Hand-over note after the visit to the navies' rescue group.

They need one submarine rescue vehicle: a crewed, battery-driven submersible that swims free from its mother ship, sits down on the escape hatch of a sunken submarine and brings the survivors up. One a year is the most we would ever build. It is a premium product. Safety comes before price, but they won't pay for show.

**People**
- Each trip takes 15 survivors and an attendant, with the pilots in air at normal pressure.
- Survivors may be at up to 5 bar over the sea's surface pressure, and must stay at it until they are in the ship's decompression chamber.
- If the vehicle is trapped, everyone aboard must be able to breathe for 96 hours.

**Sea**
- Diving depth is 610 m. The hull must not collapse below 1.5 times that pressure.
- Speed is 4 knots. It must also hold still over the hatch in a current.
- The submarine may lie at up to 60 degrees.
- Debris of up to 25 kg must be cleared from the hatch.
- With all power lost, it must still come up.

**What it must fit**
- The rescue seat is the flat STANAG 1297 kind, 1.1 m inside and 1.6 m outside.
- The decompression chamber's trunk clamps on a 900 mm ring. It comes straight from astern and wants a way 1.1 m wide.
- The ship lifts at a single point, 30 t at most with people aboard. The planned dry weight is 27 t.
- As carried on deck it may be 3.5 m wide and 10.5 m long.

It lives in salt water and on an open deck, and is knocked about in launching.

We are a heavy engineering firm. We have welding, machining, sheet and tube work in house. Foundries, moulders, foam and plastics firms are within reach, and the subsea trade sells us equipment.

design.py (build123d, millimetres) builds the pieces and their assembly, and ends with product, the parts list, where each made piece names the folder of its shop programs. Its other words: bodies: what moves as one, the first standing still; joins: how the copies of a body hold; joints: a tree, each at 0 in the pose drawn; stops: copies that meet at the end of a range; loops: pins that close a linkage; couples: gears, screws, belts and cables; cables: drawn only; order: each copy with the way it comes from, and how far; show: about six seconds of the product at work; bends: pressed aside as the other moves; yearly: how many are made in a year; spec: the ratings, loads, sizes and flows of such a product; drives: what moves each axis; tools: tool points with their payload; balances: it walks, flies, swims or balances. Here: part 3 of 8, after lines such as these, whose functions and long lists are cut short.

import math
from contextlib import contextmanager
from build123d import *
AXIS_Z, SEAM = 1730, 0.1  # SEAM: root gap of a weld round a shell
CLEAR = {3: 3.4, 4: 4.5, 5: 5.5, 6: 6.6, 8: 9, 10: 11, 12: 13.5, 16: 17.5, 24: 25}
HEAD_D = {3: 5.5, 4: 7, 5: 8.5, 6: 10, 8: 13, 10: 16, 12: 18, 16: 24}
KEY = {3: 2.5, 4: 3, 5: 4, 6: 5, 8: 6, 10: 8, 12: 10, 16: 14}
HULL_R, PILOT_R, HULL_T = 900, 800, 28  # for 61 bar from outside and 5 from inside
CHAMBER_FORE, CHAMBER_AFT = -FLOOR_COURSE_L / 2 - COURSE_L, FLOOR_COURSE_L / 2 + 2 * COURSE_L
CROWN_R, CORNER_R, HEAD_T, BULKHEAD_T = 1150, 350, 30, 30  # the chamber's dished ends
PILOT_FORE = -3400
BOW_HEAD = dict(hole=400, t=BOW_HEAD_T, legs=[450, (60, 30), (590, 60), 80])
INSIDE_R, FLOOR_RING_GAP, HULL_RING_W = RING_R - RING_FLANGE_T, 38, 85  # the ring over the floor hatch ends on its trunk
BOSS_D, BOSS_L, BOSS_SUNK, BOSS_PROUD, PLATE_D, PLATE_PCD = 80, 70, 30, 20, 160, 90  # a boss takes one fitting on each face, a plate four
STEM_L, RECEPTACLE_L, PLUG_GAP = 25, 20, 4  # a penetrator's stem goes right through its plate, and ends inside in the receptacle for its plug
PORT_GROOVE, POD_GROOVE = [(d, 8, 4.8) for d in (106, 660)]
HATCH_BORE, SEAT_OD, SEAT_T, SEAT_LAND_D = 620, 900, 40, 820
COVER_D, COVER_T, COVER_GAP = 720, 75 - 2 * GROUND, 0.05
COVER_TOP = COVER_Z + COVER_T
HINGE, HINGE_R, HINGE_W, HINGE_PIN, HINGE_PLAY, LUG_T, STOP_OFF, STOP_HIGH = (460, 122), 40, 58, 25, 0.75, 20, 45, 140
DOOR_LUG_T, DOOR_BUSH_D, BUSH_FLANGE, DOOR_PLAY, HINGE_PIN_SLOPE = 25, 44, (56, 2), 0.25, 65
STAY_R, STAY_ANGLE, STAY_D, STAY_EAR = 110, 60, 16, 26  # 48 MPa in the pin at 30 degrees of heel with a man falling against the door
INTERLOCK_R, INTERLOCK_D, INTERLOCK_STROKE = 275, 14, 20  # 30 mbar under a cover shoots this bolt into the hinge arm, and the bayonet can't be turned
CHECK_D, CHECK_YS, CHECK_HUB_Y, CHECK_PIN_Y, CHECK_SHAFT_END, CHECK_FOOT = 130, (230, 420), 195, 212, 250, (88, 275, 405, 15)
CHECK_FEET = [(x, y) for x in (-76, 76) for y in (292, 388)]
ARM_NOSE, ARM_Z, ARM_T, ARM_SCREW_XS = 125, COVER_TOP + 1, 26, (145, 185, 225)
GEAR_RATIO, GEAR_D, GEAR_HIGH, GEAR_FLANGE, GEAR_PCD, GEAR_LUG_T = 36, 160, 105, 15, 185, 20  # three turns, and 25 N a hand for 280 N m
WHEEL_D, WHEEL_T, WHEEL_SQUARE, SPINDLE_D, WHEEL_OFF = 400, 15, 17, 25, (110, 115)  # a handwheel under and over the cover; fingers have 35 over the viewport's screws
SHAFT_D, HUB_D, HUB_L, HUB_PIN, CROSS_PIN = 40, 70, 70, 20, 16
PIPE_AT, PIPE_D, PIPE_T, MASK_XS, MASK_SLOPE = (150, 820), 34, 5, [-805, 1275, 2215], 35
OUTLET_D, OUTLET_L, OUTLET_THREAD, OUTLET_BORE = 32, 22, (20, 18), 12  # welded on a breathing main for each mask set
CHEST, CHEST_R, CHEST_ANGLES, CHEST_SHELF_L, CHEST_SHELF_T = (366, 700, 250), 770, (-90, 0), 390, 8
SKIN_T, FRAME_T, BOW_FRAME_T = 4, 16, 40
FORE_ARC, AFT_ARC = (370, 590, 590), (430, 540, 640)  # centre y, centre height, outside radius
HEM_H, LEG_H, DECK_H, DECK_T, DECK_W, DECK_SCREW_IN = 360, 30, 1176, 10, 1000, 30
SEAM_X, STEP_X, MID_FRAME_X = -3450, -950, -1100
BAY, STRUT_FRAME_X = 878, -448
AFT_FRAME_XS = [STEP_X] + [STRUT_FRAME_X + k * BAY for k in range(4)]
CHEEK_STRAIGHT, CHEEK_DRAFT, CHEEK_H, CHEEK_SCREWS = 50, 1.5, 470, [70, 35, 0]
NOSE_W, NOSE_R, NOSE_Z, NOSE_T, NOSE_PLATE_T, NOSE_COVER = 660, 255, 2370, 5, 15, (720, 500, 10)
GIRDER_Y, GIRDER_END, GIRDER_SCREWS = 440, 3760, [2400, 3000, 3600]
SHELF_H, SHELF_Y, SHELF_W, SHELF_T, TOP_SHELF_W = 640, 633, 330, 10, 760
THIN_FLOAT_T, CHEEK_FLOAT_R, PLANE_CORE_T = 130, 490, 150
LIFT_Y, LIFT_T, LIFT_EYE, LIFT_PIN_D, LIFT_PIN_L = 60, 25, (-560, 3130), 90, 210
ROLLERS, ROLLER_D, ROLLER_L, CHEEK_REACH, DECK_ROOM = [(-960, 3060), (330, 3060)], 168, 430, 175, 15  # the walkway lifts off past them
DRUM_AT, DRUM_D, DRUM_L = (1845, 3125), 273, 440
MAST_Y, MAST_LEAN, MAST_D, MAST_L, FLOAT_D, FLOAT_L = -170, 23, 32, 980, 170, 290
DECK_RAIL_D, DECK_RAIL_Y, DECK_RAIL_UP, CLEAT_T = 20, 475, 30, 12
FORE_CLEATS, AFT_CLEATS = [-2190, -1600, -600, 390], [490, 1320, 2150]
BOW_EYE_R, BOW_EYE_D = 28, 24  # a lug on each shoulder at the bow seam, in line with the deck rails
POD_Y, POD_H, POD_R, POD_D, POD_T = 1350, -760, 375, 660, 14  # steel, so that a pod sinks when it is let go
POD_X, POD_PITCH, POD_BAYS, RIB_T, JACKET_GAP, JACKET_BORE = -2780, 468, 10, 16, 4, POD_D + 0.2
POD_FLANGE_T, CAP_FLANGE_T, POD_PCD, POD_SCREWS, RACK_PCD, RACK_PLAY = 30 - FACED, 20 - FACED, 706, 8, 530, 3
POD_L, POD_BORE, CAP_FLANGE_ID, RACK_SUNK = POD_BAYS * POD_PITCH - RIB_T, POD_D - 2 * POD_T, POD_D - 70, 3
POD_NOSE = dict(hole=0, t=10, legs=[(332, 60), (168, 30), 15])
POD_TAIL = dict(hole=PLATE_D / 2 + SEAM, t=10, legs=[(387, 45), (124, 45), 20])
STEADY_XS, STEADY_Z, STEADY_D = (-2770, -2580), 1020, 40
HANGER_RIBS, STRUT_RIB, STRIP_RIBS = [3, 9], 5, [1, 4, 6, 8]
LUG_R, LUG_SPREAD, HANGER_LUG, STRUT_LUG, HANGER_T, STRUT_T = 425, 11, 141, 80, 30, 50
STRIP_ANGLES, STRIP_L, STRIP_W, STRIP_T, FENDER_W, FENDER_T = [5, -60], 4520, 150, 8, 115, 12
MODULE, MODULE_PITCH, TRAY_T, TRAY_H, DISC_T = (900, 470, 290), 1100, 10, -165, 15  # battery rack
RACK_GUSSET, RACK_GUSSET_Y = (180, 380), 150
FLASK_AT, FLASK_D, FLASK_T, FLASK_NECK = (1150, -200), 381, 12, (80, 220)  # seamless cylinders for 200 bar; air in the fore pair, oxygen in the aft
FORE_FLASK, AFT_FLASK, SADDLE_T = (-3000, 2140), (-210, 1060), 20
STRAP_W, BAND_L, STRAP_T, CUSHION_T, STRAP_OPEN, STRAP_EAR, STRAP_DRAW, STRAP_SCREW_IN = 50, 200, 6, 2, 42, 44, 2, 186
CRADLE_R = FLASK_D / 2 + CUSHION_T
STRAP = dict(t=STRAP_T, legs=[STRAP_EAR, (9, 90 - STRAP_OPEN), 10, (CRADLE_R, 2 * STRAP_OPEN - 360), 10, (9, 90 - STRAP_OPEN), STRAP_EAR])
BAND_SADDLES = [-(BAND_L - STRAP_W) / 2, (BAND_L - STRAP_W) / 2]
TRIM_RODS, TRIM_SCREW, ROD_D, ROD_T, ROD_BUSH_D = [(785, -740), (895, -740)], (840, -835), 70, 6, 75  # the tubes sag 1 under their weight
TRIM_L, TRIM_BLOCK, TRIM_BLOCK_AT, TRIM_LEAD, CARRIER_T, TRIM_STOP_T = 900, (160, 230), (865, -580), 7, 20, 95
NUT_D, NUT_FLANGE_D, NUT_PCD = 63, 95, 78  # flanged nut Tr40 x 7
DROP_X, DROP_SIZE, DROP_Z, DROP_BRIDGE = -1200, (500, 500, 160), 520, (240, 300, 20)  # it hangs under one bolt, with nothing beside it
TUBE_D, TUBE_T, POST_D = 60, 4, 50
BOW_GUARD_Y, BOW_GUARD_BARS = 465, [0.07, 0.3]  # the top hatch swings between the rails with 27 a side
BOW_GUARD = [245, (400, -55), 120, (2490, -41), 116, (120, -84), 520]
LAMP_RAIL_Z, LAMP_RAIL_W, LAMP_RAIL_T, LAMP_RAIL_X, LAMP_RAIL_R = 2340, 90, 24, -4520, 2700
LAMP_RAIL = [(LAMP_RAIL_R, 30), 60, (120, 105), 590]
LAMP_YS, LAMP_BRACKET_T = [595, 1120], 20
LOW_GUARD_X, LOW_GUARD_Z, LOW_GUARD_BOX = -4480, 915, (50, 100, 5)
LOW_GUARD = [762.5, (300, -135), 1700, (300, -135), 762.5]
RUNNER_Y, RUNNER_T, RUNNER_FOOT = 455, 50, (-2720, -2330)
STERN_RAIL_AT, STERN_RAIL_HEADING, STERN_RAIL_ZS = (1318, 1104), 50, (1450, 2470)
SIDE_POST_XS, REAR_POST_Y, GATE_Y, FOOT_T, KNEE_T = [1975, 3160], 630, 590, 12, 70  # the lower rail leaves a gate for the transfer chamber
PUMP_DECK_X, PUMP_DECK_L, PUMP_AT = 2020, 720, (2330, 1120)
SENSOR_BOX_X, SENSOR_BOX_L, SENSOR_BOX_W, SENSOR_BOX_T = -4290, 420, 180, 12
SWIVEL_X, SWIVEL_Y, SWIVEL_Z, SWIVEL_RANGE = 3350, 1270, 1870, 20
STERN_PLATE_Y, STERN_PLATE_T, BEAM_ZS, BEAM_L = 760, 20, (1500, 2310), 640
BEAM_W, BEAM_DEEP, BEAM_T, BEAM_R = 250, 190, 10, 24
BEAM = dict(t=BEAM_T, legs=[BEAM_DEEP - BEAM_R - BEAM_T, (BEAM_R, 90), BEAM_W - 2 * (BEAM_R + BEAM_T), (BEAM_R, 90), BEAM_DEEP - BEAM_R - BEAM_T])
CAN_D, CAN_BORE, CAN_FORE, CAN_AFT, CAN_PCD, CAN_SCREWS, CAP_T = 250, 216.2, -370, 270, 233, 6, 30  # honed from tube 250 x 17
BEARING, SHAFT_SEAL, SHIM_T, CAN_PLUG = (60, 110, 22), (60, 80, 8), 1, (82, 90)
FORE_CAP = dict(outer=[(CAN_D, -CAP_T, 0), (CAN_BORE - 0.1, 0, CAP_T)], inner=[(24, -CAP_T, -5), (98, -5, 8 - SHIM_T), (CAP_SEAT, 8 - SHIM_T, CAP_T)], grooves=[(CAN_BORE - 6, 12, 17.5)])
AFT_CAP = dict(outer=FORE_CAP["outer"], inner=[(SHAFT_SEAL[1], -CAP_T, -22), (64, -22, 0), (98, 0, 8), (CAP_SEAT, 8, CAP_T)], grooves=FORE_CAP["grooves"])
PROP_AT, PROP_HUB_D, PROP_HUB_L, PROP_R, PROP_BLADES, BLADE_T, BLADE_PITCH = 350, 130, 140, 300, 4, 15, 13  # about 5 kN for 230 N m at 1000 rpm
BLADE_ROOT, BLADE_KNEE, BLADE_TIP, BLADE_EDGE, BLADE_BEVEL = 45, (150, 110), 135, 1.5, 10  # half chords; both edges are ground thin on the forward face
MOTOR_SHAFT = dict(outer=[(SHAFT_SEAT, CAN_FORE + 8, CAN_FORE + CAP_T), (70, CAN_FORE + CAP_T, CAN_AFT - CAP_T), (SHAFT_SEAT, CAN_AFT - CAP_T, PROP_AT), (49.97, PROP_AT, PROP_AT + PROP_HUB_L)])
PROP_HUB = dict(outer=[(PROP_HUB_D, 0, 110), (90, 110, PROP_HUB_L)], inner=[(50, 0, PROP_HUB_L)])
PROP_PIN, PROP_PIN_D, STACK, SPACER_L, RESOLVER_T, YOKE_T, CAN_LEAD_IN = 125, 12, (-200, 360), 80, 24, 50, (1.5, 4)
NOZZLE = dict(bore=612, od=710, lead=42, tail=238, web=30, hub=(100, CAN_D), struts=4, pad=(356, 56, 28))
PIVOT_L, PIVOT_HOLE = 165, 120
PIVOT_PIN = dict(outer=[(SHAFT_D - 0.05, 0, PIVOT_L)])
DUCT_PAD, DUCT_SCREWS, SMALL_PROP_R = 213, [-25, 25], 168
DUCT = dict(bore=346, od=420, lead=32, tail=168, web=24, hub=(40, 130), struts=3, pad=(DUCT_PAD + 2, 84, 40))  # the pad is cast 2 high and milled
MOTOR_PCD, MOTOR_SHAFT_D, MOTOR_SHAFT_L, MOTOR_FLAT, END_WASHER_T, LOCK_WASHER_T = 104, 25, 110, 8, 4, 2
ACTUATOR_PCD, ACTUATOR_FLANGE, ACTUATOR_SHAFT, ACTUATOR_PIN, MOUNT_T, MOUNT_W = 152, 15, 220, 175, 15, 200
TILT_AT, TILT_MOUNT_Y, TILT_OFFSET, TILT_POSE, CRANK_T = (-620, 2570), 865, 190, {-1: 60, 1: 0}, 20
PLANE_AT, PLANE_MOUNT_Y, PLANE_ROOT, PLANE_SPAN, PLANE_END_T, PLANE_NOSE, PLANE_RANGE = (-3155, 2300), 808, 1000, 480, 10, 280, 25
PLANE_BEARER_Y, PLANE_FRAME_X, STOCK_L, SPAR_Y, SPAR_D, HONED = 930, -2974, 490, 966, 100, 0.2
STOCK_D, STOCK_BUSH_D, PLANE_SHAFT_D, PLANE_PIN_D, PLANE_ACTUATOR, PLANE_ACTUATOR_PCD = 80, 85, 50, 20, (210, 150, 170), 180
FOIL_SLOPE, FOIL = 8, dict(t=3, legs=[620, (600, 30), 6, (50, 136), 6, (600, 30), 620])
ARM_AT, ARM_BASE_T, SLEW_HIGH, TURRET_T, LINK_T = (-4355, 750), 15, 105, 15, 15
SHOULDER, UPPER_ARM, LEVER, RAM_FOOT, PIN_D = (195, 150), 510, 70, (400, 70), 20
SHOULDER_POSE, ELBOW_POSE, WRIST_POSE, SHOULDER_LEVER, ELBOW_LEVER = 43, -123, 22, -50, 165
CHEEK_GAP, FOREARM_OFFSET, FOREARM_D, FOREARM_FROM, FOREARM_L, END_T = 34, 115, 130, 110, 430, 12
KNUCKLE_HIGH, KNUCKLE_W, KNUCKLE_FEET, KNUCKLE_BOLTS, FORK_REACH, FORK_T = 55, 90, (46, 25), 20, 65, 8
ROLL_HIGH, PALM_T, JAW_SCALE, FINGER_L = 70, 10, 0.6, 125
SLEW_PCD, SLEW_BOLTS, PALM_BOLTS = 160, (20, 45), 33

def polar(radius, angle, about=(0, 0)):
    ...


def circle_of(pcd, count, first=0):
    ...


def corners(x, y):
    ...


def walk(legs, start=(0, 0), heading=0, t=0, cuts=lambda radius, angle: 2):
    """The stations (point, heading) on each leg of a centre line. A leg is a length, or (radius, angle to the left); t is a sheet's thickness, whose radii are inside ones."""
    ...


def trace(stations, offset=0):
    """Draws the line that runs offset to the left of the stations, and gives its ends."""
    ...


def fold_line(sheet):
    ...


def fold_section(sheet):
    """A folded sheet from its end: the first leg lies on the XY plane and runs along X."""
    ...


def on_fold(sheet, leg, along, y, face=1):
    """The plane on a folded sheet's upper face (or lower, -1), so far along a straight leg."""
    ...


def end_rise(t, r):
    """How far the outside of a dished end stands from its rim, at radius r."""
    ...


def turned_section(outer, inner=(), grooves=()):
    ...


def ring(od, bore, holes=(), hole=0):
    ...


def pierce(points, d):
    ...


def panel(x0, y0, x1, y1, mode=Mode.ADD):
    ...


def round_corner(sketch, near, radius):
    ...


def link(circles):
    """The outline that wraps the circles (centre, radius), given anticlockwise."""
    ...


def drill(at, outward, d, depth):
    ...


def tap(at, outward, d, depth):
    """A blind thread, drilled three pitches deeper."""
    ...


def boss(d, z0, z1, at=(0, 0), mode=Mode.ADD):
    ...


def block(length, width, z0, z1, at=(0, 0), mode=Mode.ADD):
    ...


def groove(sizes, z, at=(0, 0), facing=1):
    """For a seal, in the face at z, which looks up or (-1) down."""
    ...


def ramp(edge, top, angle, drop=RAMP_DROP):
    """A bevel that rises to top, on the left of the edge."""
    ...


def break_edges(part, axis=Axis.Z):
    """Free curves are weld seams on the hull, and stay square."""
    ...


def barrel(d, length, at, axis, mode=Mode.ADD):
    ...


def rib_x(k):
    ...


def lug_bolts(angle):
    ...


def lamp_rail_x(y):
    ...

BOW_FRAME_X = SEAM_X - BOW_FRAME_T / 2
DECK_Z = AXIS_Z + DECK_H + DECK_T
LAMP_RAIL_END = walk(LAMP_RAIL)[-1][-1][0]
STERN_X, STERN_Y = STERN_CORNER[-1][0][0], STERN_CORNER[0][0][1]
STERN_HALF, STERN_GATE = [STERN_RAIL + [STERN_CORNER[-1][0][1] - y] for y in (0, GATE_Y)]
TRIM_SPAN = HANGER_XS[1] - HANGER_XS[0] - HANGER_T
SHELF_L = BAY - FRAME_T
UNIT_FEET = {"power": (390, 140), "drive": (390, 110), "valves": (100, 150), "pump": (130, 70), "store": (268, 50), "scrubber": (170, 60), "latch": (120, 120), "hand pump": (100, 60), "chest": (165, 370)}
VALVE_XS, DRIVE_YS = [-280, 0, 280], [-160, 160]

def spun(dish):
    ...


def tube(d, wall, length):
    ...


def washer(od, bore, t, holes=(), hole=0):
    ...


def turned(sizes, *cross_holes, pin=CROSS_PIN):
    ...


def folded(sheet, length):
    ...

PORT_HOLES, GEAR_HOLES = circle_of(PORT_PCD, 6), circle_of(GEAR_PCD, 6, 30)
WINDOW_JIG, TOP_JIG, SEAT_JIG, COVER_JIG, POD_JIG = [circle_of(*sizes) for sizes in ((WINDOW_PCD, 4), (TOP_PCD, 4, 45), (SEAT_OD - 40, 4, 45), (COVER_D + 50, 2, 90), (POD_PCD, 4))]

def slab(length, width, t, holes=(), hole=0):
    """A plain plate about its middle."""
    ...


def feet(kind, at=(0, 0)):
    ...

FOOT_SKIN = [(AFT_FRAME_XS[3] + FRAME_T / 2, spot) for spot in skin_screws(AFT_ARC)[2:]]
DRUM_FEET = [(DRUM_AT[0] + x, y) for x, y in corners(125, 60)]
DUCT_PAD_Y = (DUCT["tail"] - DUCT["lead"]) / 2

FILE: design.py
def gusset(radius, y, width, h0, h1):
    """It fills the corner between the hull and an upright plate at y."""
    with BuildPart() as plate:
        with BuildSketch():
            panel(y - width, h0, y, h1)
            Circle(radius + SEAM, mode=Mode.SUBTRACT)
        extrude(amount=FRAME_T)
    return plate.part


def make_girder_gusset():
    return gusset(HULL_R, GIRDER_Y, 200, 700, 940)


def make_thruster_bridge():
    return slab(150, 2 * (GIRDER_Y + FRAME_T) + 40, NOSE_PLATE_T, [(x, DUCT_PAD_Y) for x in DUCT_SCREWS], CLEAR[10])


def shelf(width, holes, window, middles):
    """Its windows drain it, and save weight high up."""
    with BuildPart() as plate:
        with BuildSketch():
            Rectangle(SHELF_L, width)
            pierce(holes, 10)
            with Locations(*middles):
                RectangleRounded(*window, 25, mode=Mode.SUBTRACT)
        extrude(amount=SHELF_T)
    return plate.part


def make_side_shelf():
    return shelf(SHELF_W, corners(*UNIT_FEET["power"]), (300, 170), [(-175, 0), (175, 0)])


def make_valve_shelf():
    return shelf(TOP_SHELF_W, [p for x in VALVE_XS for p in feet("valves", (x, 0))], (230, 140), [(x, y) for x in VALVE_XS for y in (-270, 0, 270)])


def make_drive_shelf():
    return shelf(TOP_SHELF_W, [p for y in DRIVE_YS for p in feet("drive", (0, y))], (310, 270), [(x, y) for x in (-180, 180) for y in DRIVE_YS])


# ---------------------------------------------------------------- on deck
def make_lift_plate():
    foot, (fore, aft) = AXIS_Z + math.sqrt(HULL_R**2 - LIFT_Y**2), ROLLERS
    first, last, deck = STEP_X + FRAME_T + 15, AFT_FRAME_XS[2] - 15, DECK_Z + 5
    with BuildPart() as plate:
        with BuildSketch():
            Polygon((first, foot), (last, foot), (last, deck), (aft[0] + 130, deck), (aft[0] + 130, 3150), (aft[0] - 200, 3150), (aft[0] - 260, 3090), (LIFT_EYE[0] + 230, 3120),
                    (LIFT_EYE[0] + 50, 3225), (LIFT_EYE[0] - 50, 3225), (LIFT_EYE[0] - 200, 3185), (fore[0] - 140, 3185), (fore[0] - 140, deck), (first, deck), align=None)
            with Locations(LIFT_EYE, aft):
                Circle(125)
            panel(STRUT_FRAME_X - 15, foot, STRUT_FRAME_X + FRAME_T + 15, deck, Mode.SUBTRACT)
            pierce([LIFT_EYE], LIFT_PIN_D + 2 * SEAM)
            pierce(ROLLERS, ROLLER_D + 2 * SEAM)
            pierce([(x, (foot + deck) / 2 - 15) for x in (-780, -230, 0, 230)], 160)
        extrude(amount=LIFT_T)
        break_edges(plate)
    return plate.part


def make_lift_pin():
    return tube(LIFT_PIN_D, 0, LIFT_PIN_L)


def make_tow_bollard():
    return tube(ROLLER_D, 14, ROLLER_L)


def make_bollard_cheek():
    low = DECK_Z + 2 - ROLLERS[0][1]
    with BuildPart() as cheek:
        with BuildSketch():
            link([((0, 0), 115), ((15 - CHEEK_REACH, low + 15), 15), ((CHEEK_REACH - 15, low + 15), 15)])
            pierce([(0, 0)], ROLLER_D + 2 * SEAM)
        extrude(amount=FRAME_T)
    return cheek.part


def make_drum_base():
    return slab(290, DRUM_L - 100, DECK_T, [(x - DRUM_AT[0], y) for x, y in DRUM_FEET], CLEAR[8])


def make_drum_saddle():
    with BuildPart() as saddle:
        with BuildSketch():
            panel(-80, DECK_Z + DECK_T - DRUM_AT[1], 80, -DRUM_D / 4)
            Circle(DRUM_D / 2 + SEAM, mode=Mode.SUBTRACT)
        extrude(amount=DECK_T)
    return saddle.part


def make_tether_drum():
    with BuildPart() as drum:
        extrude(ring(DRUM_D, DRUM_D - 24), DRUM_L)
        drill((DRUM_D / 2, 0, DRUM_L / 2 + MAST_Y), (1, 0, 0), MAST_D + 2 * SEAM, 30)
    return drum.part


def make_tether_mast():
    return tube(MAST_D, 8, MAST_L)


def make_bow_eye():
    eye = (DECK_RAIL_Y, DECK_H + DECK_RAIL_UP)
    with BuildPart() as lug:
        with BuildSketch():
            panel(eye[0] - BOW_EYE_R, FORE_ARC[1] + 100, eye[0] + BOW_EYE_R, eye[1])
            with Locations(eye):
                Circle(BOW_EYE_R)
            pierce([FORE_ARC[:2]], 2 * (FORE_ARC[2] - SKIN_T + SEAM))
            pierce([eye], BOW_EYE_D)
        extrude(amount=FRAME_T)
    return lug.part


def make_rail_cleat():
    with BuildPart() as cleat:
        with BuildSketch():
            link([((0, 0), 22), ((-25, -DECK_RAIL_UP), 0), ((25, -DECK_RAIL_UP), 0)])
            pierce([(0, 0)], DECK_RAIL_D + 2 * SEAM)
        extrude(amount=CLEAT_T)
    return cleat.part


def make_fore_deck_rail(cleats=FORE_CLEATS):
    return tube(DECK_RAIL_D, 0, cleats[-1] - cleats[0] + CLEAT_T)


def make_aft_deck_rail():
    return make_fore_deck_rail(AFT_CLEATS)


# ---------------------------------------------------------------- battery pods, flasks and weights
POD_HOLES, RACK_HOLES = circle_of(POD_PCD, POD_SCREWS, 22.5), circle_of(RACK_PCD, 4, 45)


def make_pod_tube():
    return tube(POD_D, POD_T, POD_L)


def make_pod_flange():
    """Butt-welded to the tube and then faced; the cap's O-ring bears on that face."""
    with BuildPart() as flange:
        extrude(ring(2 * POD_R, POD_BORE, POD_HOLES, 12), POD_FLANGE_T)
        with Locations(*POD_JIG):
            Hole(CLEAR[6] / 2)
    return flange.part


def make_cap_flange():
    with BuildPart() as flange:
        extrude(ring(2 * POD_R, CAP_FLANGE_ID, POD_HOLES, CLEAR[12]), CAP_FLANGE_T)
        groove(POD_GROOVE, CAP_FLANGE_T)
        with Locations(*POD_JIG):
            Hole(CLEAR[6] / 2)
    return flange.part


def make_pod_nose():
    return spun(POD_NOSE)


def make_pod_tail():
    return spun(POD_TAIL)


def make_pod_steady():
    """It fends the pod's nose off the hull and doesn't hold it."""
    return tube(STEADY_D, TUBE_T, POD_Y - POD_R - 5 - RUNNER_Y - RUNNER_T)


def make_pod_rib():
    with BuildPart() as rib:
        extrude(ring(2 * POD_R, POD_D + 2 * SEAM), RIB_T)
        for angle in STRIP_ANGLES:
            tap((*polar(POD_R, angle), RIB_T / 2), (*polar(1, angle), 0), 8, 18)
    return rib.part


def make_hanger_rib():
    bolts = [polar(LUG_R, way * LUG_SPREAD) for way in (-1, 1)]
    with BuildPart() as rib:
        with BuildSketch():
            link([(bolts[0], 36), (bolts[1], 36), ((200, 0), 150)])
            Circle(POD_R)
            Circle(POD_D / 2 + SEAM, mode=Mode.SUBTRACT)
            pierce(bolts, CLEAR[24])
        extrude(amount=RIB_T)
    return rib.part


def make_pod_jacket():
    """Half a sleeve of buoyancy foam."""
    with BuildPart() as jacket:
        with BuildSketch():
            add(ring(2 * POD_R, JACKET_BORE))
            split(bisect_by=Plane.XZ.offset(-0.5), keep=Keep.BOTTOM)
        extrude(amount=POD_PITCH - RIB_T - 2 * JACKET_GAP)
    return jacket.part


STRIP_X = rib_x(POD_BAYS / 2) + 20
STRIP_HOLES = [(rib_x(k) - STRIP_X, 0) for k in STRIP_RIBS]


def make_fender_rail():
    with BuildPart() as rail:
        add(slab(STRIP_L, STRIP_W, STRIP_T, STRIP_HOLES, CLEAR[8]))
        break_edges(rail)
    return rail.part


def make_fender():
    return slab(STRIP_L - 30, FENDER_W, FENDER_T, STRIP_HOLES, 26)


TRAY_L = POD_L + 2 * (POD_FLANGE_T - RACK_SUNK) - 3 * DISC_T
MODULE_XS = [(k - 1.5) * MODULE_PITCH for k in range(4)]
MODULE_FEET = corners(MODULE[0] / 2 + 25, 150)[::2]


def make_battery_tray():
    """Its edges slide on the pod's wall, which carries it all along."""
    return slab(TRAY_L, 2 * math.sqrt(POD_BORE**2 / 4 - (TRAY_H - TRAY_T) ** 2) - SEAM, TRAY_T, [(x + a, b) for x in MODULE_XS for a, b in MODULE_FEET], 10)


def make_rack_end():
    with BuildPart() as end:
        extrude(ring(POD_BORE - 2 * RACK_PLAY, 0, RACK_HOLES, 8), DISC_T)
        boss(260, 0, DISC_T, (0, 60), Mode.SUBTRACT)
    return end.part


def make_rack_gusset():
    length, high = RACK_GUSSET
    with BuildPart() as brace:
        with BuildSketch():
            Polygon((0, 0), (length, 0), (length, 20), (20, high), (0, high), align=None)
        extrude(amount=TRAY_T)
    return brace.part

def make_rack_stop():
    """Its holes are wide, for the rack lies as the tube's bore has turned out."""
    return washer(POD_BORE - 2 * SEAM, RACK_PCD - 70, DISC_T, RACK_HOLES, 8 + 2 * RACK_PLAY)


def make_pod_hanger():
    with BuildPart() as hanger:
        with BuildSketch():
            Polygon((520, -690), (780, -905), (965, -905), (965, -700), (1125, -480), (1115, -403), (850, -273), align=None)
            Circle(HULL_R + SEAM, mode=Mode.SUBTRACT)
            pierce([(POD_Y, POD_H)], 2 * POD_R + 10)
            pierce(lug_bolts(HANGER_LUG), 24)
            pierce(TRIM_RODS, ROD_D + 2 * SEAM)
            pierce([TRIM_SCREW], SHAFT_D + 4)
            pierce([polar(MOTOR_PCD / 2, a, TRIM_SCREW) for a in (0, 180)], CLEAR[8])
        extrude(amount=HANGER_T)
    return hanger.part


def make_pod_strut():
    bolts = lug_bolts(STRUT_LUG)
    with BuildPart() as strut:
        with BuildSketch() as outline:
            link([((975, 285), 55), ((1420, -320), 55)])
            link([(bolts[0], 38), (bolts[1], 38)])
            round_corner(outline, polar(38, 100, bolts[1]), 8)
            pierce([(POD_Y, POD_H)], 2 * POD_R + 10)
            pierce(bolts, 24)
        extrude(amount=STRUT_T)
    return strut.part


def strap_centre():
    point, heading = fold_line(STRAP)[3][0]
    return polar(CRADLE_R + STRAP_T / 2, heading - 90, point)


STRAP_CENTRE = strap_centre()
SADDLE_HALF = -STRAP_CENTRE[1] - STRAP_DRAW  # the ears stand clear of the saddle, so that their screws draw the strap tight


def make_flask_strap(width=STRAP_W, saddles=(0,)):
    with BuildPart() as strap:
        extrude(fold_section(STRAP), width, dir=(0, 1, 0))
        for x in saddles:
            drill((STRAP_CENTRE[0] - STRAP_SCREW_IN, width / 2 + x, STRAP_CENTRE[1]), (0, 0, 1), CLEAR[10], STRAP_T - STRAP_CENTRE[1])
    return strap.part


def make_flask_band():
    return make_flask_strap(BAND_L, BAND_SADDLES)


def make_flask_saddle(hull_r=HULL_R):
    with BuildPart() as saddle:
        with BuildSketch():
            panel(hull_r - 150, FLASK_AT[1] - SADDLE_HALF, FLASK_AT[0], FLASK_AT[1] + SADDLE_HALF)
            Circle(hull_r + SEAM, mode=Mode.SUBTRACT)
            pierce([FLASK_AT], 2 * CRADLE_R)
        extrude(amount=SADDLE_T)
        for k in (-1, 1):
            tap((FLASK_AT[0] - STRAP_SCREW_IN, FLASK_AT[1] + k * SADDLE_HALF, SADDLE_T / 2), (0, k, 0), 10, 22)
    return saddle.part


def make_pilot_saddle():
    return make_flask_saddle(PILOT_R)


def make_trim_rod():
    return tube(ROD_D, ROD_T, TRIM_SPAN + 2 * HANGER_T)


def make_trim_block():
    return slab(*TRIM_BLOCK, TRIM_L)


NUT_BOLTS = [polar(NUT_PCD / 2, a, TRIM_SCREW) for a in (0, 180)]


def make_trim_carrier():
    with BuildPart() as carrier:
        with BuildSketch():
            panel(730, -885, 950, -640)
            panel(TRIM_BLOCK_AT[0] - TRIM_BLOCK[0] / 2 - 10, -650, TRIM_BLOCK_AT[0] + TRIM_BLOCK[0] / 2 + 10, -490)
            pierce(TRIM_RODS, ROD_BUSH_D)
            pierce([TRIM_SCREW], NUT_D + 1)
            pierce(NUT_BOLTS, 6)
        extrude(amount=CARRIER_T)
    return carrier.part


def make_trim_stop():
    return tube(ROD_D + 20, 8, TRIM_STOP_T)


def make_drop_weight():
    with BuildPart() as weight:
        with BuildSketch():
            RectangleRounded(*DROP_SIZE[:2], 40)
        extrude(amount=DROP_SIZE[2])
        tap((0, 0, DROP_SIZE[2]), (0, 0, 1), 24, 32)
    return weight.part


def make_drop_hanger():
    with BuildPart() as hanger:
        with BuildSketch():
            panel(-DROP_BRIDGE[1] / 2, DROP_Z + DROP_SIZE[2] + DROP_BRIDGE[2] - AXIS_Z, DROP_BRIDGE[1] / 2, -INSIDE_R)
            Circle(HULL_R + SEAM, mode=Mode.SUBTRACT)
        extrude(amount=RIB_T)
    return hanger.part


def make_drop_bridge():
    return slab(*DROP_BRIDGE, [(0, 0)], CLEAR[24])


# ---------------------------------------------------------------- guards
def bent(legs, section):
    """Bent in the XY plane, from the origin along X."""
    with BuildPart() as bar:
        with BuildLine() as path:
            trace(walk(legs))
        sweep(Plane.YZ * section, path.wire())
    return bar.part


def box_section(w, h, wall):
    with BuildSketch() as section:
        Rectangle(w, h)
        if wall:
            Rectangle(w - 2 * wall, h - 2 * wall, mode=Mode.SUBTRACT)
    return section.sketch


def make_bow_guard_rail():
    return bent(BOW_GUARD, ring(TUBE_D, TUBE_D - 2 * TUBE_T))


def make_stern_rail():
    return bent(STERN_HALF, ring(TUBE_D, TUBE_D - 2 * TUBE_T))


def make_lower_stern_rail():
    return bent(STERN_GATE, ring(TUBE_D, TUBE_D - 2 * TUBE_T))


def post(between):
    """A tube coped to two rails whose centres lie so far apart."""
    with BuildPart() as piece:
        extrude(Plane.XY.offset(18) * ring(POST_D, POST_D - 2 * TUBE_T), between - 36)
        for z in (0, between):
            barrel(TUBE_D + 2 * SEAM, 2 * POST_D, (0, 0, z), (1, 0, 0), Mode.SUBTRACT)
    return piece.part


def make_guard_bar():
    return post(2 * BOW_GUARD_Y)


def make_stern_post():
    return post(STERN_RAIL_ZS[1] - STERN_RAIL_ZS[0])


def make_lamp_rail():
    """Half of it, from the middle."""
    with BuildPart() as rail:
        add(bent(LAMP_RAIL, box_section(LAMP_RAIL_T, LAMP_RAIL_W, 0)))
        for y in LAMP_YS:
            for s in (-1, 1):
                tap((y, lamp_rail_x(y) - LAMP_RAIL_X, s * LAMP_RAIL_W / 2), (0, 0, s), 12, 26)
    return rail.part


LAMP_BRACKET_X = LAMP_RAIL_X + LAMP_RAIL_END[1] + LAMP_RAIL_T / 2 * math.sqrt(0.5)


def make_lamp_bracket():
    y, top = LAMP_RAIL_END[0], LAMP_RAIL_Z - AXIS_Z
    knuckle, ahead = BOW_HEAD["legs"][2][0] + BOW_HEAD["t"], PILOT_FORE - BOW_HEAD["legs"][3] - LAMP_BRACKET_X - LAMP_BRACKET_T
    with BuildPart() as bracket:
        with BuildSketch():
            Polygon((y - 25, top), (y - 25, CHEEK_H - 15), (600, CHEEK_H - 15), (600, 300), (y - 25, 330), (y + 45, 420), (y + 45, top), align=None)
            Circle(PILOT_R - knuckle + math.sqrt(knuckle**2 - ahead**2), mode=Mode.SUBTRACT)
        extrude(amount=LAMP_BRACKET_T)
    return bracket.part


SONAR_XS = [90, 300]


def make_sonar_bracket():
    with BuildPart() as bracket:
        with BuildSketch():
            link([((0, -60), 0), ((SONAR_XS[1], 0), 45), ((0, 60), 0)])
            pierce([(x, 0) for x in SONAR_XS], 12)
        extrude(amount=15)
    return bracket.part


def make_lower_guard():
    return bent(LOW_GUARD, box_section(*LOW_GUARD_BOX))


def make_guard_runner():
    x0, low, top = LOW_GUARD_X + LOW_GUARD_BOX[0] / 2, LOW_GUARD_Z - 40, LOW_GUARD_Z + LOW_GUARD_BOX[1] / 2
    hull = AXIS_Z - math.sqrt(PILOT_R**2 - RUNNER_Y**2)
    with BuildPart() as runner:
        with BuildSketch():
            Polygon((x0, low), (PILOT_FORE, low), (RUNNER_FOOT[1], hull - 25), (RUNNER_FOOT[1], hull), (RUNNER_FOOT[0], hull), (PILOT_FORE, top), (x0, top), align=None)
        extrude(amount=RUNNER_T)
        break_edges(runner)
    return runner.part


def make_runner_gusset():
    return gusset(PILOT_R, RUNNER_Y, 200, -600, -740)


def make_sensor_box():
    with BuildPart() as box:
        extrude(box_section(SENSOR_BOX_W, SENSOR_BOX_W, SENSOR_BOX_T), SENSOR_BOX_L)
        drill((0, SENSOR_BOX_W / 2, 130), (0, 1, 0), 12, 20)
    return box.part


def make_rail_foot():
    with BuildPart() as foot:
        with BuildSketch():
            with Locations((0, (HEM_H + 10 + STERN_RAIL_ZS[1] + 60 - AXIS_Z) / 2)):
                RectangleRounded(110, STERN_RAIL_ZS[1] + 50 - AXIS_Z - HEM_H, 25)
            pierce([(0, h) for _, (_, h, _) in FOOT_SKIN], CLEAR[8])
        extrude(amount=FOOT_T)
    return foot.part


def make_rail_knee():
    """It takes the square end of the upper rail."""
    face = AFT_ARC[0] + AFT_ARC[2] + FOOT_T
    heel = polar((STERN_RAIL_AT[1] - face) / math.cos(math.radians(STERN_RAIL_HEADING)), STERN_RAIL_HEADING - 90, STERN_RAIL_AT)
    with BuildPart() as knee:
        with BuildSketch():
            Polygon(heel, polar(TUBE_D / 2 + 6, STERN_RAIL_HEADING + 90, STERN_RAIL_AT), (heel[0] - 72, face), align=None)
        extrude(amount=KNEE_T)
    return knee.part


PUMP_DECK_Z = STERN_RAIL_ZS[0] - TUBE_D / 2 - SHELF_T


def make_pump_deck():
    inner = math.sqrt(HULL_R**2 - (PUMP_DECK_Z + SHELF_T - AXIS_Z) ** 2)
    with BuildPart() as deck:
        with BuildSketch():
            Polygon((PUMP_DECK_X, inner), (PUMP_DECK_X + PUMP_DECK_L, inner), (PUMP_DECK_X + PUMP_DECK_L, 1100), (PUMP_DECK_X + 130, STERN_Y + 15), (PUMP_DECK_X, STERN_Y + 15), align=None)
            pierce([(PUMP_AT[0] + x, PUMP_AT[1] + y) for x, y in corners(*UNIT_FEET["pump"])], 10)
        extrude(amount=SHELF_T)
    return deck.part


# ---------------------------------------------------------------- main propulsors
def make_stern_plate():
    low, high, aft = BEAM_ZS[0] - BEAM_DEEP - 15, BEAM_ZS[1] + BEAM_DEEP + 15, SWIVEL_X + BEAM_W / 2 + 15
    edge = [(CHAMBER_AFT + end_rise(HEAD_T, math.hypot(STERN_PLATE_Y, z - AXIS_Z)) + 0.27, z) for z in [low + k * (2150 - low) / 12 for k in range(13)]]
    with BuildPart() as plate:
        with BuildSketch():
            with BuildLine():
                Spline(*edge)
                Polyline(edge[-1], (edge[-1][0], 2380), (3150, high), (aft, high), (aft, BEAM_ZS[1] - 20), (3150, BEAM_ZS[1] - 60), (3150, BEAM_ZS[0] + 60), (aft, BEAM_ZS[0] + 20), (aft, low), edge[0])
            make_face()
            with Locations((3000, SWIVEL_Z + 30)):
                RectangleRounded(170, 330, 25, mode=Mode.SUBTRACT)
            pierce([(SWIVEL_X, BEAM_ZS[1] + 100)], 90)
        extrude(amount=STERN_PLATE_T)
        break_edges(plate)
    return plate.part


ACTUATOR_HOLES = circle_of(ACTUATOR_PCD, 4, 45)
PLANE_ACTUATOR_HOLES = circle_of(PLANE_ACTUATOR_PCD, 4, 45)
BEAM_EYE = SWIVEL_Y - STERN_PLATE_Y - STERN_PLATE_T


def make_swivel_beam():
    with BuildPart() as beam:
        extrude(fold_section(BEAM), BEAM_L, dir=(0, 1, 0))
        with Locations(on_fold(BEAM, 2, BEAM["legs"][2] / 2, BEAM_EYE)):
            Hole(SHAFT_D / 2 + 2, 20)
            with Locations(*ACTUATOR_HOLES):
                Hole(5, 20)
    return beam.part


def make_beam_end():
    return slab(BEAM_W + 10, BEAM_DEEP + 10, BEAM_T)


CAN_HOLES = circle_of(CAN_PCD, CAN_SCREWS)


def make_motor_housing():
    """Drawn tube, honed for stator and caps, and full of oil. The caps' O-rings go in over a lead-in."""
    wide, long = CAN_LEAD_IN
    with BuildPart() as can:
        with BuildSketch(Plane.XZ):
            r = CAN_BORE / 2
            Polygon((r + wide, CAN_FORE), (CAN_D / 2, CAN_FORE), (CAN_D / 2, CAN_AFT), (r + wide, CAN_AFT), (r, CAN_AFT - long), (r, CAN_FORE + long), align=None)
        revolve(axis=Axis.Z)
        for x, y in CAN_HOLES:
            tap((x, y, CAN_FORE), (0, 0, -1), 8, 24)
            tap((x, y, CAN_AFT), (0, 0, 1), 8, 24)
    return can.part


def make_stator_spacer():
    """One on each side of the stator sets it in its place."""
    return tube(CAN_BORE - HONED, 6, SPACER_L)


def end_cap(sizes):
    with BuildPart() as cap:
        revolve(turned_section(**sizes), Axis.Z)
        with Locations(*CAN_HOLES):
            Hole(CLEAR[8] / 2, CAP_T)
    return cap.part


def make_fore_cap():
    with BuildPart() as cap:
        add(end_cap(FORE_CAP))
        with Locations(polar(*CAN_PLUG)):
            Hole(24 / 2, CAP_T)
    return cap.part


def make_aft_cap():
    return end_cap(AFT_CAP)


def make_motor_shaft():
    return turned(MOTOR_SHAFT, PROP_AT + PROP_PIN, pin=PROP_PIN_D)


def make_propeller_hub():
    return turned(PROP_HUB, PROP_PIN, pin=PROP_PIN_D)


def blade_point(radius, y, more=0):
    return math.sqrt(radius**2 - (abs(y) * math.cos(math.radians(BLADE_PITCH)) + more) ** 2), y


def blade_edges():
    """The lines of its leading and trailing edge, drawn on past root and tip, with the metal on their left."""
    knee, tip = Vector(BLADE_KNEE), Vector(blade_point(PROP_R, BLADE_TIP))
    inner, outer = [tuple(knee + (tip - knee) * share)[:2] for share in (-1, 1.5)]
    return [(outer, inner), ((inner[0], -inner[1]), (outer[0], -outer[1]))]


def make_propeller_blade():
    """Flat on its driving face and bevelled along both edges on the other. It has no twist, and is welded on at the pitch of its outer part"""
    root, skew, (x, y) = PROP_HUB_D / 2 + 0.25, -BLADE_T / 2 * math.sin(math.radians(BLADE_PITCH)), BLADE_KNEE
    with BuildPart() as blade:
        with BuildSketch():
            with BuildLine():
                ThreePointArc(blade_point(root, -BLADE_ROOT, skew), (root, 0), blade_point(root, BLADE_ROOT, skew))
                ThreePointArc(blade_point(PROP_R, BLADE_TIP), (PROP_R, 0), blade_point(PROP_R, -BLADE_TIP))
                for s in (-1, 1):
                    Polyline(blade_point(root, s * BLADE_ROOT, skew), (x, s * y), blade_point(PROP_R, s * BLADE_TIP))
            make_face()
        extrude(amount=BLADE_T)
        for edge in blade_edges():
            ramp(edge, BLADE_T, BLADE_BEVEL, BLADE_T - BLADE_EDGE)
    return blade.part


def nozzle_body(bore, od, lead, tail, web, hub, struts, pad):
    """A foil ring on struts, thickest at z = 0, where the mould parts; the water comes in from +Z."""
    inner, outer, thick = bore / 2, od / 2, (od - bore) / 2
    lip = lambda angle: (inner + thick / 2 + thick / 2 * math.cos(math.radians(angle)), lead * math.sin(math.radians(angle)))
    strut = [(-12, 0), (-9, -web / 2), (9, -web / 2), (12, 0), (9, web / 2), (-9, web / 2)]
    with BuildPart() as nozzle:
        with BuildSketch(Plane.XZ):
            Polygon(*[lip(a) for a in range(0, 181, 20)], (inner + tail / 28, -tail), (inner + tail / 28 + 14, -tail), (outer - 4, -tail / 3), align=None)
            Polygon((hub[0] / 2, 0), (hub[0] / 2 + 1, -web / 2), (hub[1] / 2, -web / 2), (hub[1] / 2 + 1, 0), (hub[1] / 2, web / 2), (hub[0] / 2 + 1, web / 2), align=None)
        revolve(axis=Axis.Z)
        for x, y in circle_of(2, struts, 180 / struts):
            with BuildSketch(Plane((x * (hub[1] / 2 - 8), y * (hub[1] / 2 - 8), 0), x_dir=(-y, x, 0), z_dir=(x, y, 0))):
                Polygon(*strut, align=None)
            extrude(amount=inner - hub[1] / 2 + 20)
        x, wide, high = pad
        with BuildSketch(Plane.XZ):
            Polygon((x - 23, -high / 2), (x - 0.4, -high / 2), (x, 0), (x - 0.4, high / 2), (x - 23, high / 2), align=None)
        extrude(amount=wide / 2, both=True)
    return nozzle.part


def make_nozzle():
    with BuildPart() as nozzle:
        add(nozzle_body(**NOZZLE))
        with Locations(*CAN_HOLES):
            Hole(CLEAR[8] / 2, NOZZLE["web"])
    return nozzle.part


YOKE_REACH = BEAM_ZS[1] + BEAM_T - ACTUATOR_PIN + HUB_PIN - HUB_L - SWIVEL_Z


def make_swivel_yoke():
    with BuildPart() as yoke:
        with BuildSketch():
            Circle(CAN_D / 2 + 35)
            Rectangle(90, 2 * YOKE_REACH)
            Circle(CAN_D / 2 + SEAM, mode=Mode.SUBTRACT)
        extrude(amount=YOKE_T)
    return yoke.part


def make_pivot_pin():
    return turned(PIVOT_PIN, PIVOT_HOLE)


# ---------------------------------------------------------------- hydraulic thrusters and bow planes
MOTOR_HOLES = circle_of(MOTOR_PCD, 4)


def make_thruster_duct():
    with BuildPart() as duct:
        add(nozzle_body(**DUCT))
        split(bisect_by=Plane.YZ.offset(DUCT_PAD), keep=Keep.BOTTOM)
        with Locations(*MOTOR_HOLES):
            Hole(CLEAR[8] / 2, DUCT["web"])
        for y in DUCT_SCREWS:
            tap((DUCT_PAD, y, 0), (1, 0, 0), 10, 20)
    return duct.part


def make_end_washer():
    return washer(50, CLEAR[8], END_WASHER_T)


def make_thruster_propeller():
    """z = 0 is the end of the motor's shaft, whose flat drives it."""
    with BuildPart() as propeller:
        for x, y in circle_of(2, 4, 45):
            for radius, chord, pitch, thick in ((25, 50, 52, 18), (SMALL_PROP_R - 8, 130, 21, 5)):
                with BuildSketch(Plane((x * radius, y * radius, 32), x_dir=(-y, x, 0), z_dir=(x, y, 0))):
                    Polygon((-chord / 2, -1), (0, -thick / 3), (chord / 2, -1), (chord / 2, 1), (0, 2 * thick / 3), (-chord / 2, 1), align=None, rotation=pitch)
            loft(ruled=True)
        boss(76, -12, 70)
        with BuildSketch():
            Circle(MOTOR_SHAFT_D / 2 + 0.2)
            panel(MOTOR_FLAT + 0.2, -15, 15, 15, Mode.SUBTRACT)
        extrude(amount=70, mode=Mode.SUBTRACT)
        Hole(CLEAR[8] / 2, 12)
    return propeller.part


def make_tilt_crank():
    with BuildPart() as crank:
        with BuildSketch():
            link([((0, 0), 45), ((TILT_OFFSET + DUCT_SCREWS[1], 0), 25)])
            pierce([(TILT_OFFSET + x, 0) for x in DUCT_SCREWS], CLEAR[10])
        extrude(amount=CRANK_T)
    return crank.part


def actuator_mount(x0, x1, x, bush=SHAFT_D + 4, holes=ACTUATOR_HOLES, thread=10):
    with BuildPart() as mount:
        with BuildSketch():
            panel(x0 - x, -MOUNT_W / 2, x1 - x, MOUNT_W / 2)
            pierce([(0, 0)], bush)
            pierce(holes, thread)
        extrude(amount=MOUNT_T)
    return mount.part


def make_tilt_mount():
    return actuator_mount(STEP_X + FRAME_T, STRUT_FRAME_X, TILT_AT[0])


def make_plane_mount():
    """Two on each side carry the stock, and the inner one the actuator too."""
    return actuator_mount(BOW_FRAME_X + BOW_FRAME_T, PLANE_FRAME_X, PLANE_AT[0], STOCK_BUSH_D, PLANE_ACTUATOR_HOLES, 12)


def make_plane_frame():
    h = PLANE_AT[1] - AXIS_Z
    return gusset(PILOT_R, PLANE_BEARER_Y + MOUNT_T, 530, h - MOUNT_W, h + MOUNT_W / 2 + 10)


def foil_line():
    """The skin's middle line about the stock, the nose toward -X."""
    legs = walk(FOIL["legs"], (0, 0), 180 - FOIL_SLOPE, FOIL["t"])
    nose = legs[3][1][0]
    return walk(FOIL["legs"], (-PLANE_NOSE - nose[0], -nose[1]), 180 - FOIL_SLOPE, FOIL["t"])


def make_plane_skin():
    return folded(FOIL, PLANE_SPAN)


def make_plane_core():
    with BuildPart() as core:
        with BuildSketch():
            with BuildLine():
                ends = trace(foil_line()[1:-1], FOIL["t"] / 2 + 1)
                Polyline(ends[0], *[polar(FOIL["legs"][0] - 100, math.copysign(FOIL_SLOPE, -end[1]), end) for end in ends], ends[1])
            make_face()
            pierce([(0, 0)], SPAR_D + 2 * SEAM)
        extrude(amount=PLANE_CORE_T)
    return core.part


def make_plane_end():
    with BuildPart() as end:
        with BuildSketch():
            with BuildLine():
                a, b = trace(foil_line(), -18)
                ThreePointArc(b, (a[0] + 24, 0), a)
            make_face()
            pierce([(0, 0)], SPAR_D + 2 * SEAM)
        extrude(amount=PLANE_END_T)
    return end.part


PLANE_PIN_Y, STOCK_Y = PLANE_MOUNT_Y + ACTUATOR_PIN, PLANE_MOUNT_Y + 1


def pinned_tube(d, bore, length, honed, z):
    """It is honed as deep as what it takes goes in."""
    with BuildPart() as piece:
        extrude(ring(d, bore), length)
        boss(bore + HONED, 0, honed, mode=Mode.SUBTRACT)
        drill((0, 0, z), (0, 1, 0), PLANE_PIN_D, d)
    return piece.part


def make_plane_stock():
    """It carries the plane in two bushes; the actuator's shaft inside it only turns it."""
    return pinned_tube(STOCK_D, PLANE_SHAFT_D, STOCK_L, ACTUATOR_SHAFT + 10, PLANE_PIN_Y - STOCK_Y)


def make_plane_spar():
    return pinned_tube(SPAR_D, STOCK_D, PLANE_ROOT + PLANE_SPAN + 2 * PLANE_END_T + 8 - SPAR_Y, STOCK_Y + STOCK_L + 10 - SPAR_Y, PLANE_PIN_Y - SPAR_Y)


# ---------------------------------------------------------------- arm
ARM_BASE_Z = LOW_GUARD_Z - LOW_GUARD_BOX[1] / 2 + 10
SLEW_HOLES, KNUCKLE_HOLES = circle_of(SLEW_PCD, 4, 45), corners(*KNUCKLE_FEET)
BUSH_D = PIN_D + 3


def make_arm_base():
    with BuildPart() as base:
        with BuildSketch():
            panel(LOW_GUARD_X + LOW_GUARD_BOX[0] / 2 - ARM_AT[0], RUNNER_Y + RUNNER_T - ARM_AT[1], 110, 95)
            pierce(SLEW_HOLES, 8)
        extrude(amount=ARM_BASE_T)
    return base.part


def make_turret_plate():
    return washer(130, 0, TURRET_T, corners(*SLEW_BOLTS), CLEAR[8])


def make_turret_cheek():
    lever = polar(LEVER, SHOULDER_LEVER, SHOULDER)
    with BuildPart() as cheek:
        with BuildSketch():
            link([((-50, 0), 0), ((50, 0), 0), (lever, 26), (SHOULDER, 34)])
            pierce([SHOULDER], BUSH_D)
            pierce([lever], PIN_D)
            pierce([(90, 65)], 44)
        extrude(amount=LINK_T)
    return cheek.part


RAM_FEET = [(RAM_FOOT[0], -RAM_FOOT[1]), (UPPER_ARM - RAM_FOOT[0], RAM_FOOT[1])]


def make_upper_arm_plate():
    with BuildPart() as plate:
        with BuildSketch():
            link([((0, 0), 40), (RAM_FEET[0], 30), ((UPPER_ARM, 0), 40), (RAM_FEET[1], 30)])
            pierce([(0, 0), (UPPER_ARM, 0), *RAM_FEET], PIN_D)
            with Locations((UPPER_ARM / 2, 0)):
                SlotOverall(200, 64, rotation=-10, mode=Mode.SUBTRACT)
        extrude(amount=LINK_T)
    return plate.part


def make_elbow_cheek():
    lever, end = polar(LEVER, ELBOW_LEVER), FOREARM_FROM - END_T
    with BuildPart() as cheek:
        with BuildSketch():
            link([((0, 0), 34), ((end, FOREARM_OFFSET - 52), 0), ((end, FOREARM_OFFSET + 52), 0), (lever, 26)])
            pierce([(0, 0)], BUSH_D)
            pierce([lever], PIN_D)
        extrude(amount=LINK_T)
    return cheek.part


def make_forearm():
    return tube(FOREARM_D, 5, FOREARM_L)


def make_forearm_end():
    return washer(FOREARM_D, 30, END_T, KNUCKLE_HOLES, 6)


def make_fork_cheek():
    with BuildPart() as cheek:
        with BuildSketch():
            link([((0, 0), 36), ((40, FORK_REACH), 0), ((-40, FORK_REACH), 0)])
            pierce(circle_of(2 * KNUCKLE_BOLTS, 4), CLEAR[6])
        extrude(amount=FORK_T)
    return cheek.part


def make_fork_base():
    with BuildPart() as base:
        with BuildSketch():
            RectangleRounded(122, 96, 10)
            pierce(KNUCKLE_HOLES, 6)
        extrude(amount=END_T)
    return base.part


JAW_HOLES = [(x * JAW_SCALE, y * JAW_SCALE) for x, y in KNUCKLE_HOLES]


def make_palm():
    with BuildPart() as palm:
        with BuildSketch():
            with Locations((-12, 0)):
                RectangleRounded(110, 84, 12)
            pierce([(0, -PALM_BOLTS), (0, PALM_BOLTS)], CLEAR[5])
            pierce(JAW_HOLES, 4)
        extrude(amount=PALM_T)
    return palm.part


def make_fixed_finger():
    reach = KNUCKLE_HIGH * JAW_SCALE + FINGER_L
    with BuildPart() as finger:
        with BuildSketch():
            Polygon((-62, 0), (-40, 0), (-40, 80), (-22, reach - 40), (-2, reach - 25), (-2, reach), (-36, reach - 25), (-62, 85), align=None)
        extrude(amount=2 * FORK_T + 4)
    return finger.part


def make_finger():
    with BuildPart() as finger:
        with BuildSketch():
            Polygon((-5, 15), (18, -8), (50, 50), (32, FINGER_L - 25), (0, FINGER_L), (0, FINGER_L - 25), (16, FINGER_L - 42), (26, 55), align=None)
            Circle(22)
            pierce(circle_of(2 * KNUCKLE_BOLTS * JAW_SCALE, 4), CLEAR[4])
        extrude(amount=FORK_T)
    return finger.part


# ---------------------------------------------------------------- bought parts
def make_screw(d, length):
    with BuildPart() as screw:
        boss(HEAD_D[d], 0, d)
        boss(d, -length, 0)
        with BuildSketch(Plane.XY.offset(d)):
            RegularPolygon(KEY[d] / 2, 6, major_radius=False)
        extrude(amount=-d / 2, mode=Mode.SUBTRACT)
    return screw.part


def make_pin(d, length, both_ends=False):
    """The knurl on its upper end stands 0.08 over the reamed hole."""
    with BuildPart() as pin:
        boss(d, 0, length)
        for z in [length - 12] + [0] * both_ends:
            boss(d + 0.08, z, z + 12)
    return pin.part


def make_stay_plunger():
    """Drawn back and turned to its rest, as it is while the hatch is shut."""
    with BuildPart() as plunger:
        boss(STAY_D, -DOOR_LUG_T - 1, -DOOR_LUG_T)
        boss(24, -DOOR_LUG_T, 0)
        boss(32, 0, 22)
        boss(12, 22, 42)
        boss(34, 42, 66)
    return plunger.part


def make_interlock_case():
    """Its open end looks away from the cover."""
    with BuildPart() as case:
        boss(24, -STEM_L, 0)
        boss(56, 0, INTERLOCK_STROKE + 24)
        boss(46.1, 8, INTERLOCK_STROKE + 16, mode=Mode.SUBTRACT)
        Hole(INTERLOCK_D / 2 + 0.05)
    return case.part


def make_interlock_bolt():
    """Its piston rolls on a diaphragm, and a light spring draws it back; both are left off"""
    with BuildPart() as bolt:
        boss(INTERLOCK_D, 0.5 - COVER_T, INTERLOCK_STROKE + 8)
        boss(46, INTERLOCK_STROKE + 8, INTERLOCK_STROKE + 16)
    return bolt.part


def make_hinge_bush():
    with BuildPart() as bush:
        boss(DOOR_BUSH_D + 0.04, 0, DOOR_LUG_T)
        boss(BUSH_FLANGE[0], -BUSH_FLANGE[1], 0)
        Hole(SHAFT_D / 2 + 0.02)
    return bush.part

def make_check_spring_case():
    """About the hinge, along Y."""
    (y0, y1), (half, near, far, t), foot = CHECK_YS, CHECK_FOOT, SEAT_T - HINGE[1]
    with BuildPart() as case:
        barrel(CHECK_D, y1 - y0, (0, (y0 + y1) / 2, 0), (0, 1, 0))
        block(80, far - near, foot, 0, (0, (near + far) / 2))
        block(2 * half, far - near, foot, foot + t, (0, (near + far) / 2))
        for x, y in CHECK_FEET:
            drill((x, y, foot), (0, 0, -1), CLEAR[12], t)
        drill((0, y0, 0), (0, -1, 0), HUB_D + 0.1, 40.1)
    return case.part


def make_check_spring_hub():
    with BuildPart() as hub:
        boss(HUB_D, CHECK_HUB_Y, CHECK_YS[0] + 40)
        boss(SHAFT_D, CHECK_HUB_Y, CHECK_SHAFT_END + 3, mode=Mode.SUBTRACT)
        drill((0, 0, CHECK_PIN_Y), (0, 1, 0), CROSS_PIN, HUB_D)
    return hub.part


def make_flask(length):
    """length: of its straight part. The neck is at the upper end."""
    with BuildPart() as flask:
        for r, mode in ((FLASK_D / 2, Mode.ADD), (FLASK_D / 2 - FLASK_T, Mode.SUBTRACT)):
            with BuildSketch(Plane.XZ):
                with Locations((0, length / 2)):
                    SlotCenterToCenter(length, 2 * r, rotation=90)
                split(bisect_by=Plane.YZ)
            revolve(axis=Axis.Z, mode=mode)
        boss(FLASK_NECK[0], length + FLASK_D / 2 - FLASK_T + 2, length + FLASK_NECK[1])
        drill((0, 0, length + FLASK_NECK[1]), (0, 0, 1), 24, 50)
    return flask.part


def make_strap_cushion():
    return washer(2 * CRADLE_R, FLASK_D, STRAP_W)


def make_mask_outlet():
    """Its foot is shaped to the main, which runs along X."""
    with BuildPart() as outlet:
        boss(OUTLET_D, -PIPE_D / 4, OUTLET_L)
        barrel(PIPE_D + 2 * SEAM, 2 * OUTLET_D, (0, 0, -PIPE_D / 2), (1, 0, 0), Mode.SUBTRACT)
        with Locations((0, 0, OUTLET_L)):
            CounterBoreHole(OUTLET_BORE / 2, OUTLET_THREAD[0] / 2, OUTLET_THREAD[1])
    return outlet.part


def make_absorbent_chest():
    length, width, high = CHEST
    with BuildPart() as chest:
        extrude(foot_plate("chest"), 10)
        block(length - 8, width - 8, 10, high - 40)
        block(length, width, high - 40, high)  # the lid
    return chest.part


def make_absorbent_case():
    return wall_unit(420, 280, 148, 2, 30)


def make_penetrator(d, length):
    """One potted piece, which is screwed in from outside before either cable is on it."""
    return make_fitting(d, length, stem=BOSS_L + RECEPTACLE_L)


def make_plug(d, length):
    """It goes on straight, keyed, and only its coupling nut turns."""
    with BuildPart() as plug:
        boss(d, PLUG_GAP, RECEPTACLE_L + 8)
        boss(d - 6, RECEPTACLE_L + 8, length)
        boss(24, PLUG_GAP, RECEPTACLE_L, mode=Mode.SUBTRACT)
    return plug.part


def make_gearbox_case():
    """z = 0 is the cover's face. Its lug lies on the hinge arm."""
    lug, end = ARM_Z + ARM_T - COVER_TOP, ARM_SCREW_XS[-1] + 25
    with BuildPart() as case:
        boss(GEAR_D, GEAR_FLANGE + 0.1, GEAR_HIGH)
        block(end, HINGE_W, lug, lug + GEAR_LUG_T, (end / 2, 0))
        boss(100.1, 0, 70.1, mode=Mode.SUBTRACT)
        boss(60.2, 74.9, 95.1, mode=Mode.SUBTRACT)
        Hole(SPINDLE_D / 2 + 0.05)
        with Locations(*[(x, 0) for x in ARM_SCREW_XS]):
            Hole(CLEAR[16] / 2)
    return case.part


def make_gearbox_output():
    with BuildPart() as output:
        extrude(ring(GEAR_PCD + 35, 0, GEAR_HOLES, CLEAR[10]), GEAR_FLANGE)
        boss(100, GEAR_FLANGE, 70)
        Hole(SPINDLE_D / 2 + 0.05)
    return output.part


WHEEL_SEATS = (-COVER_T - WHEEL_OFF[0], WHEEL_OFF[1])
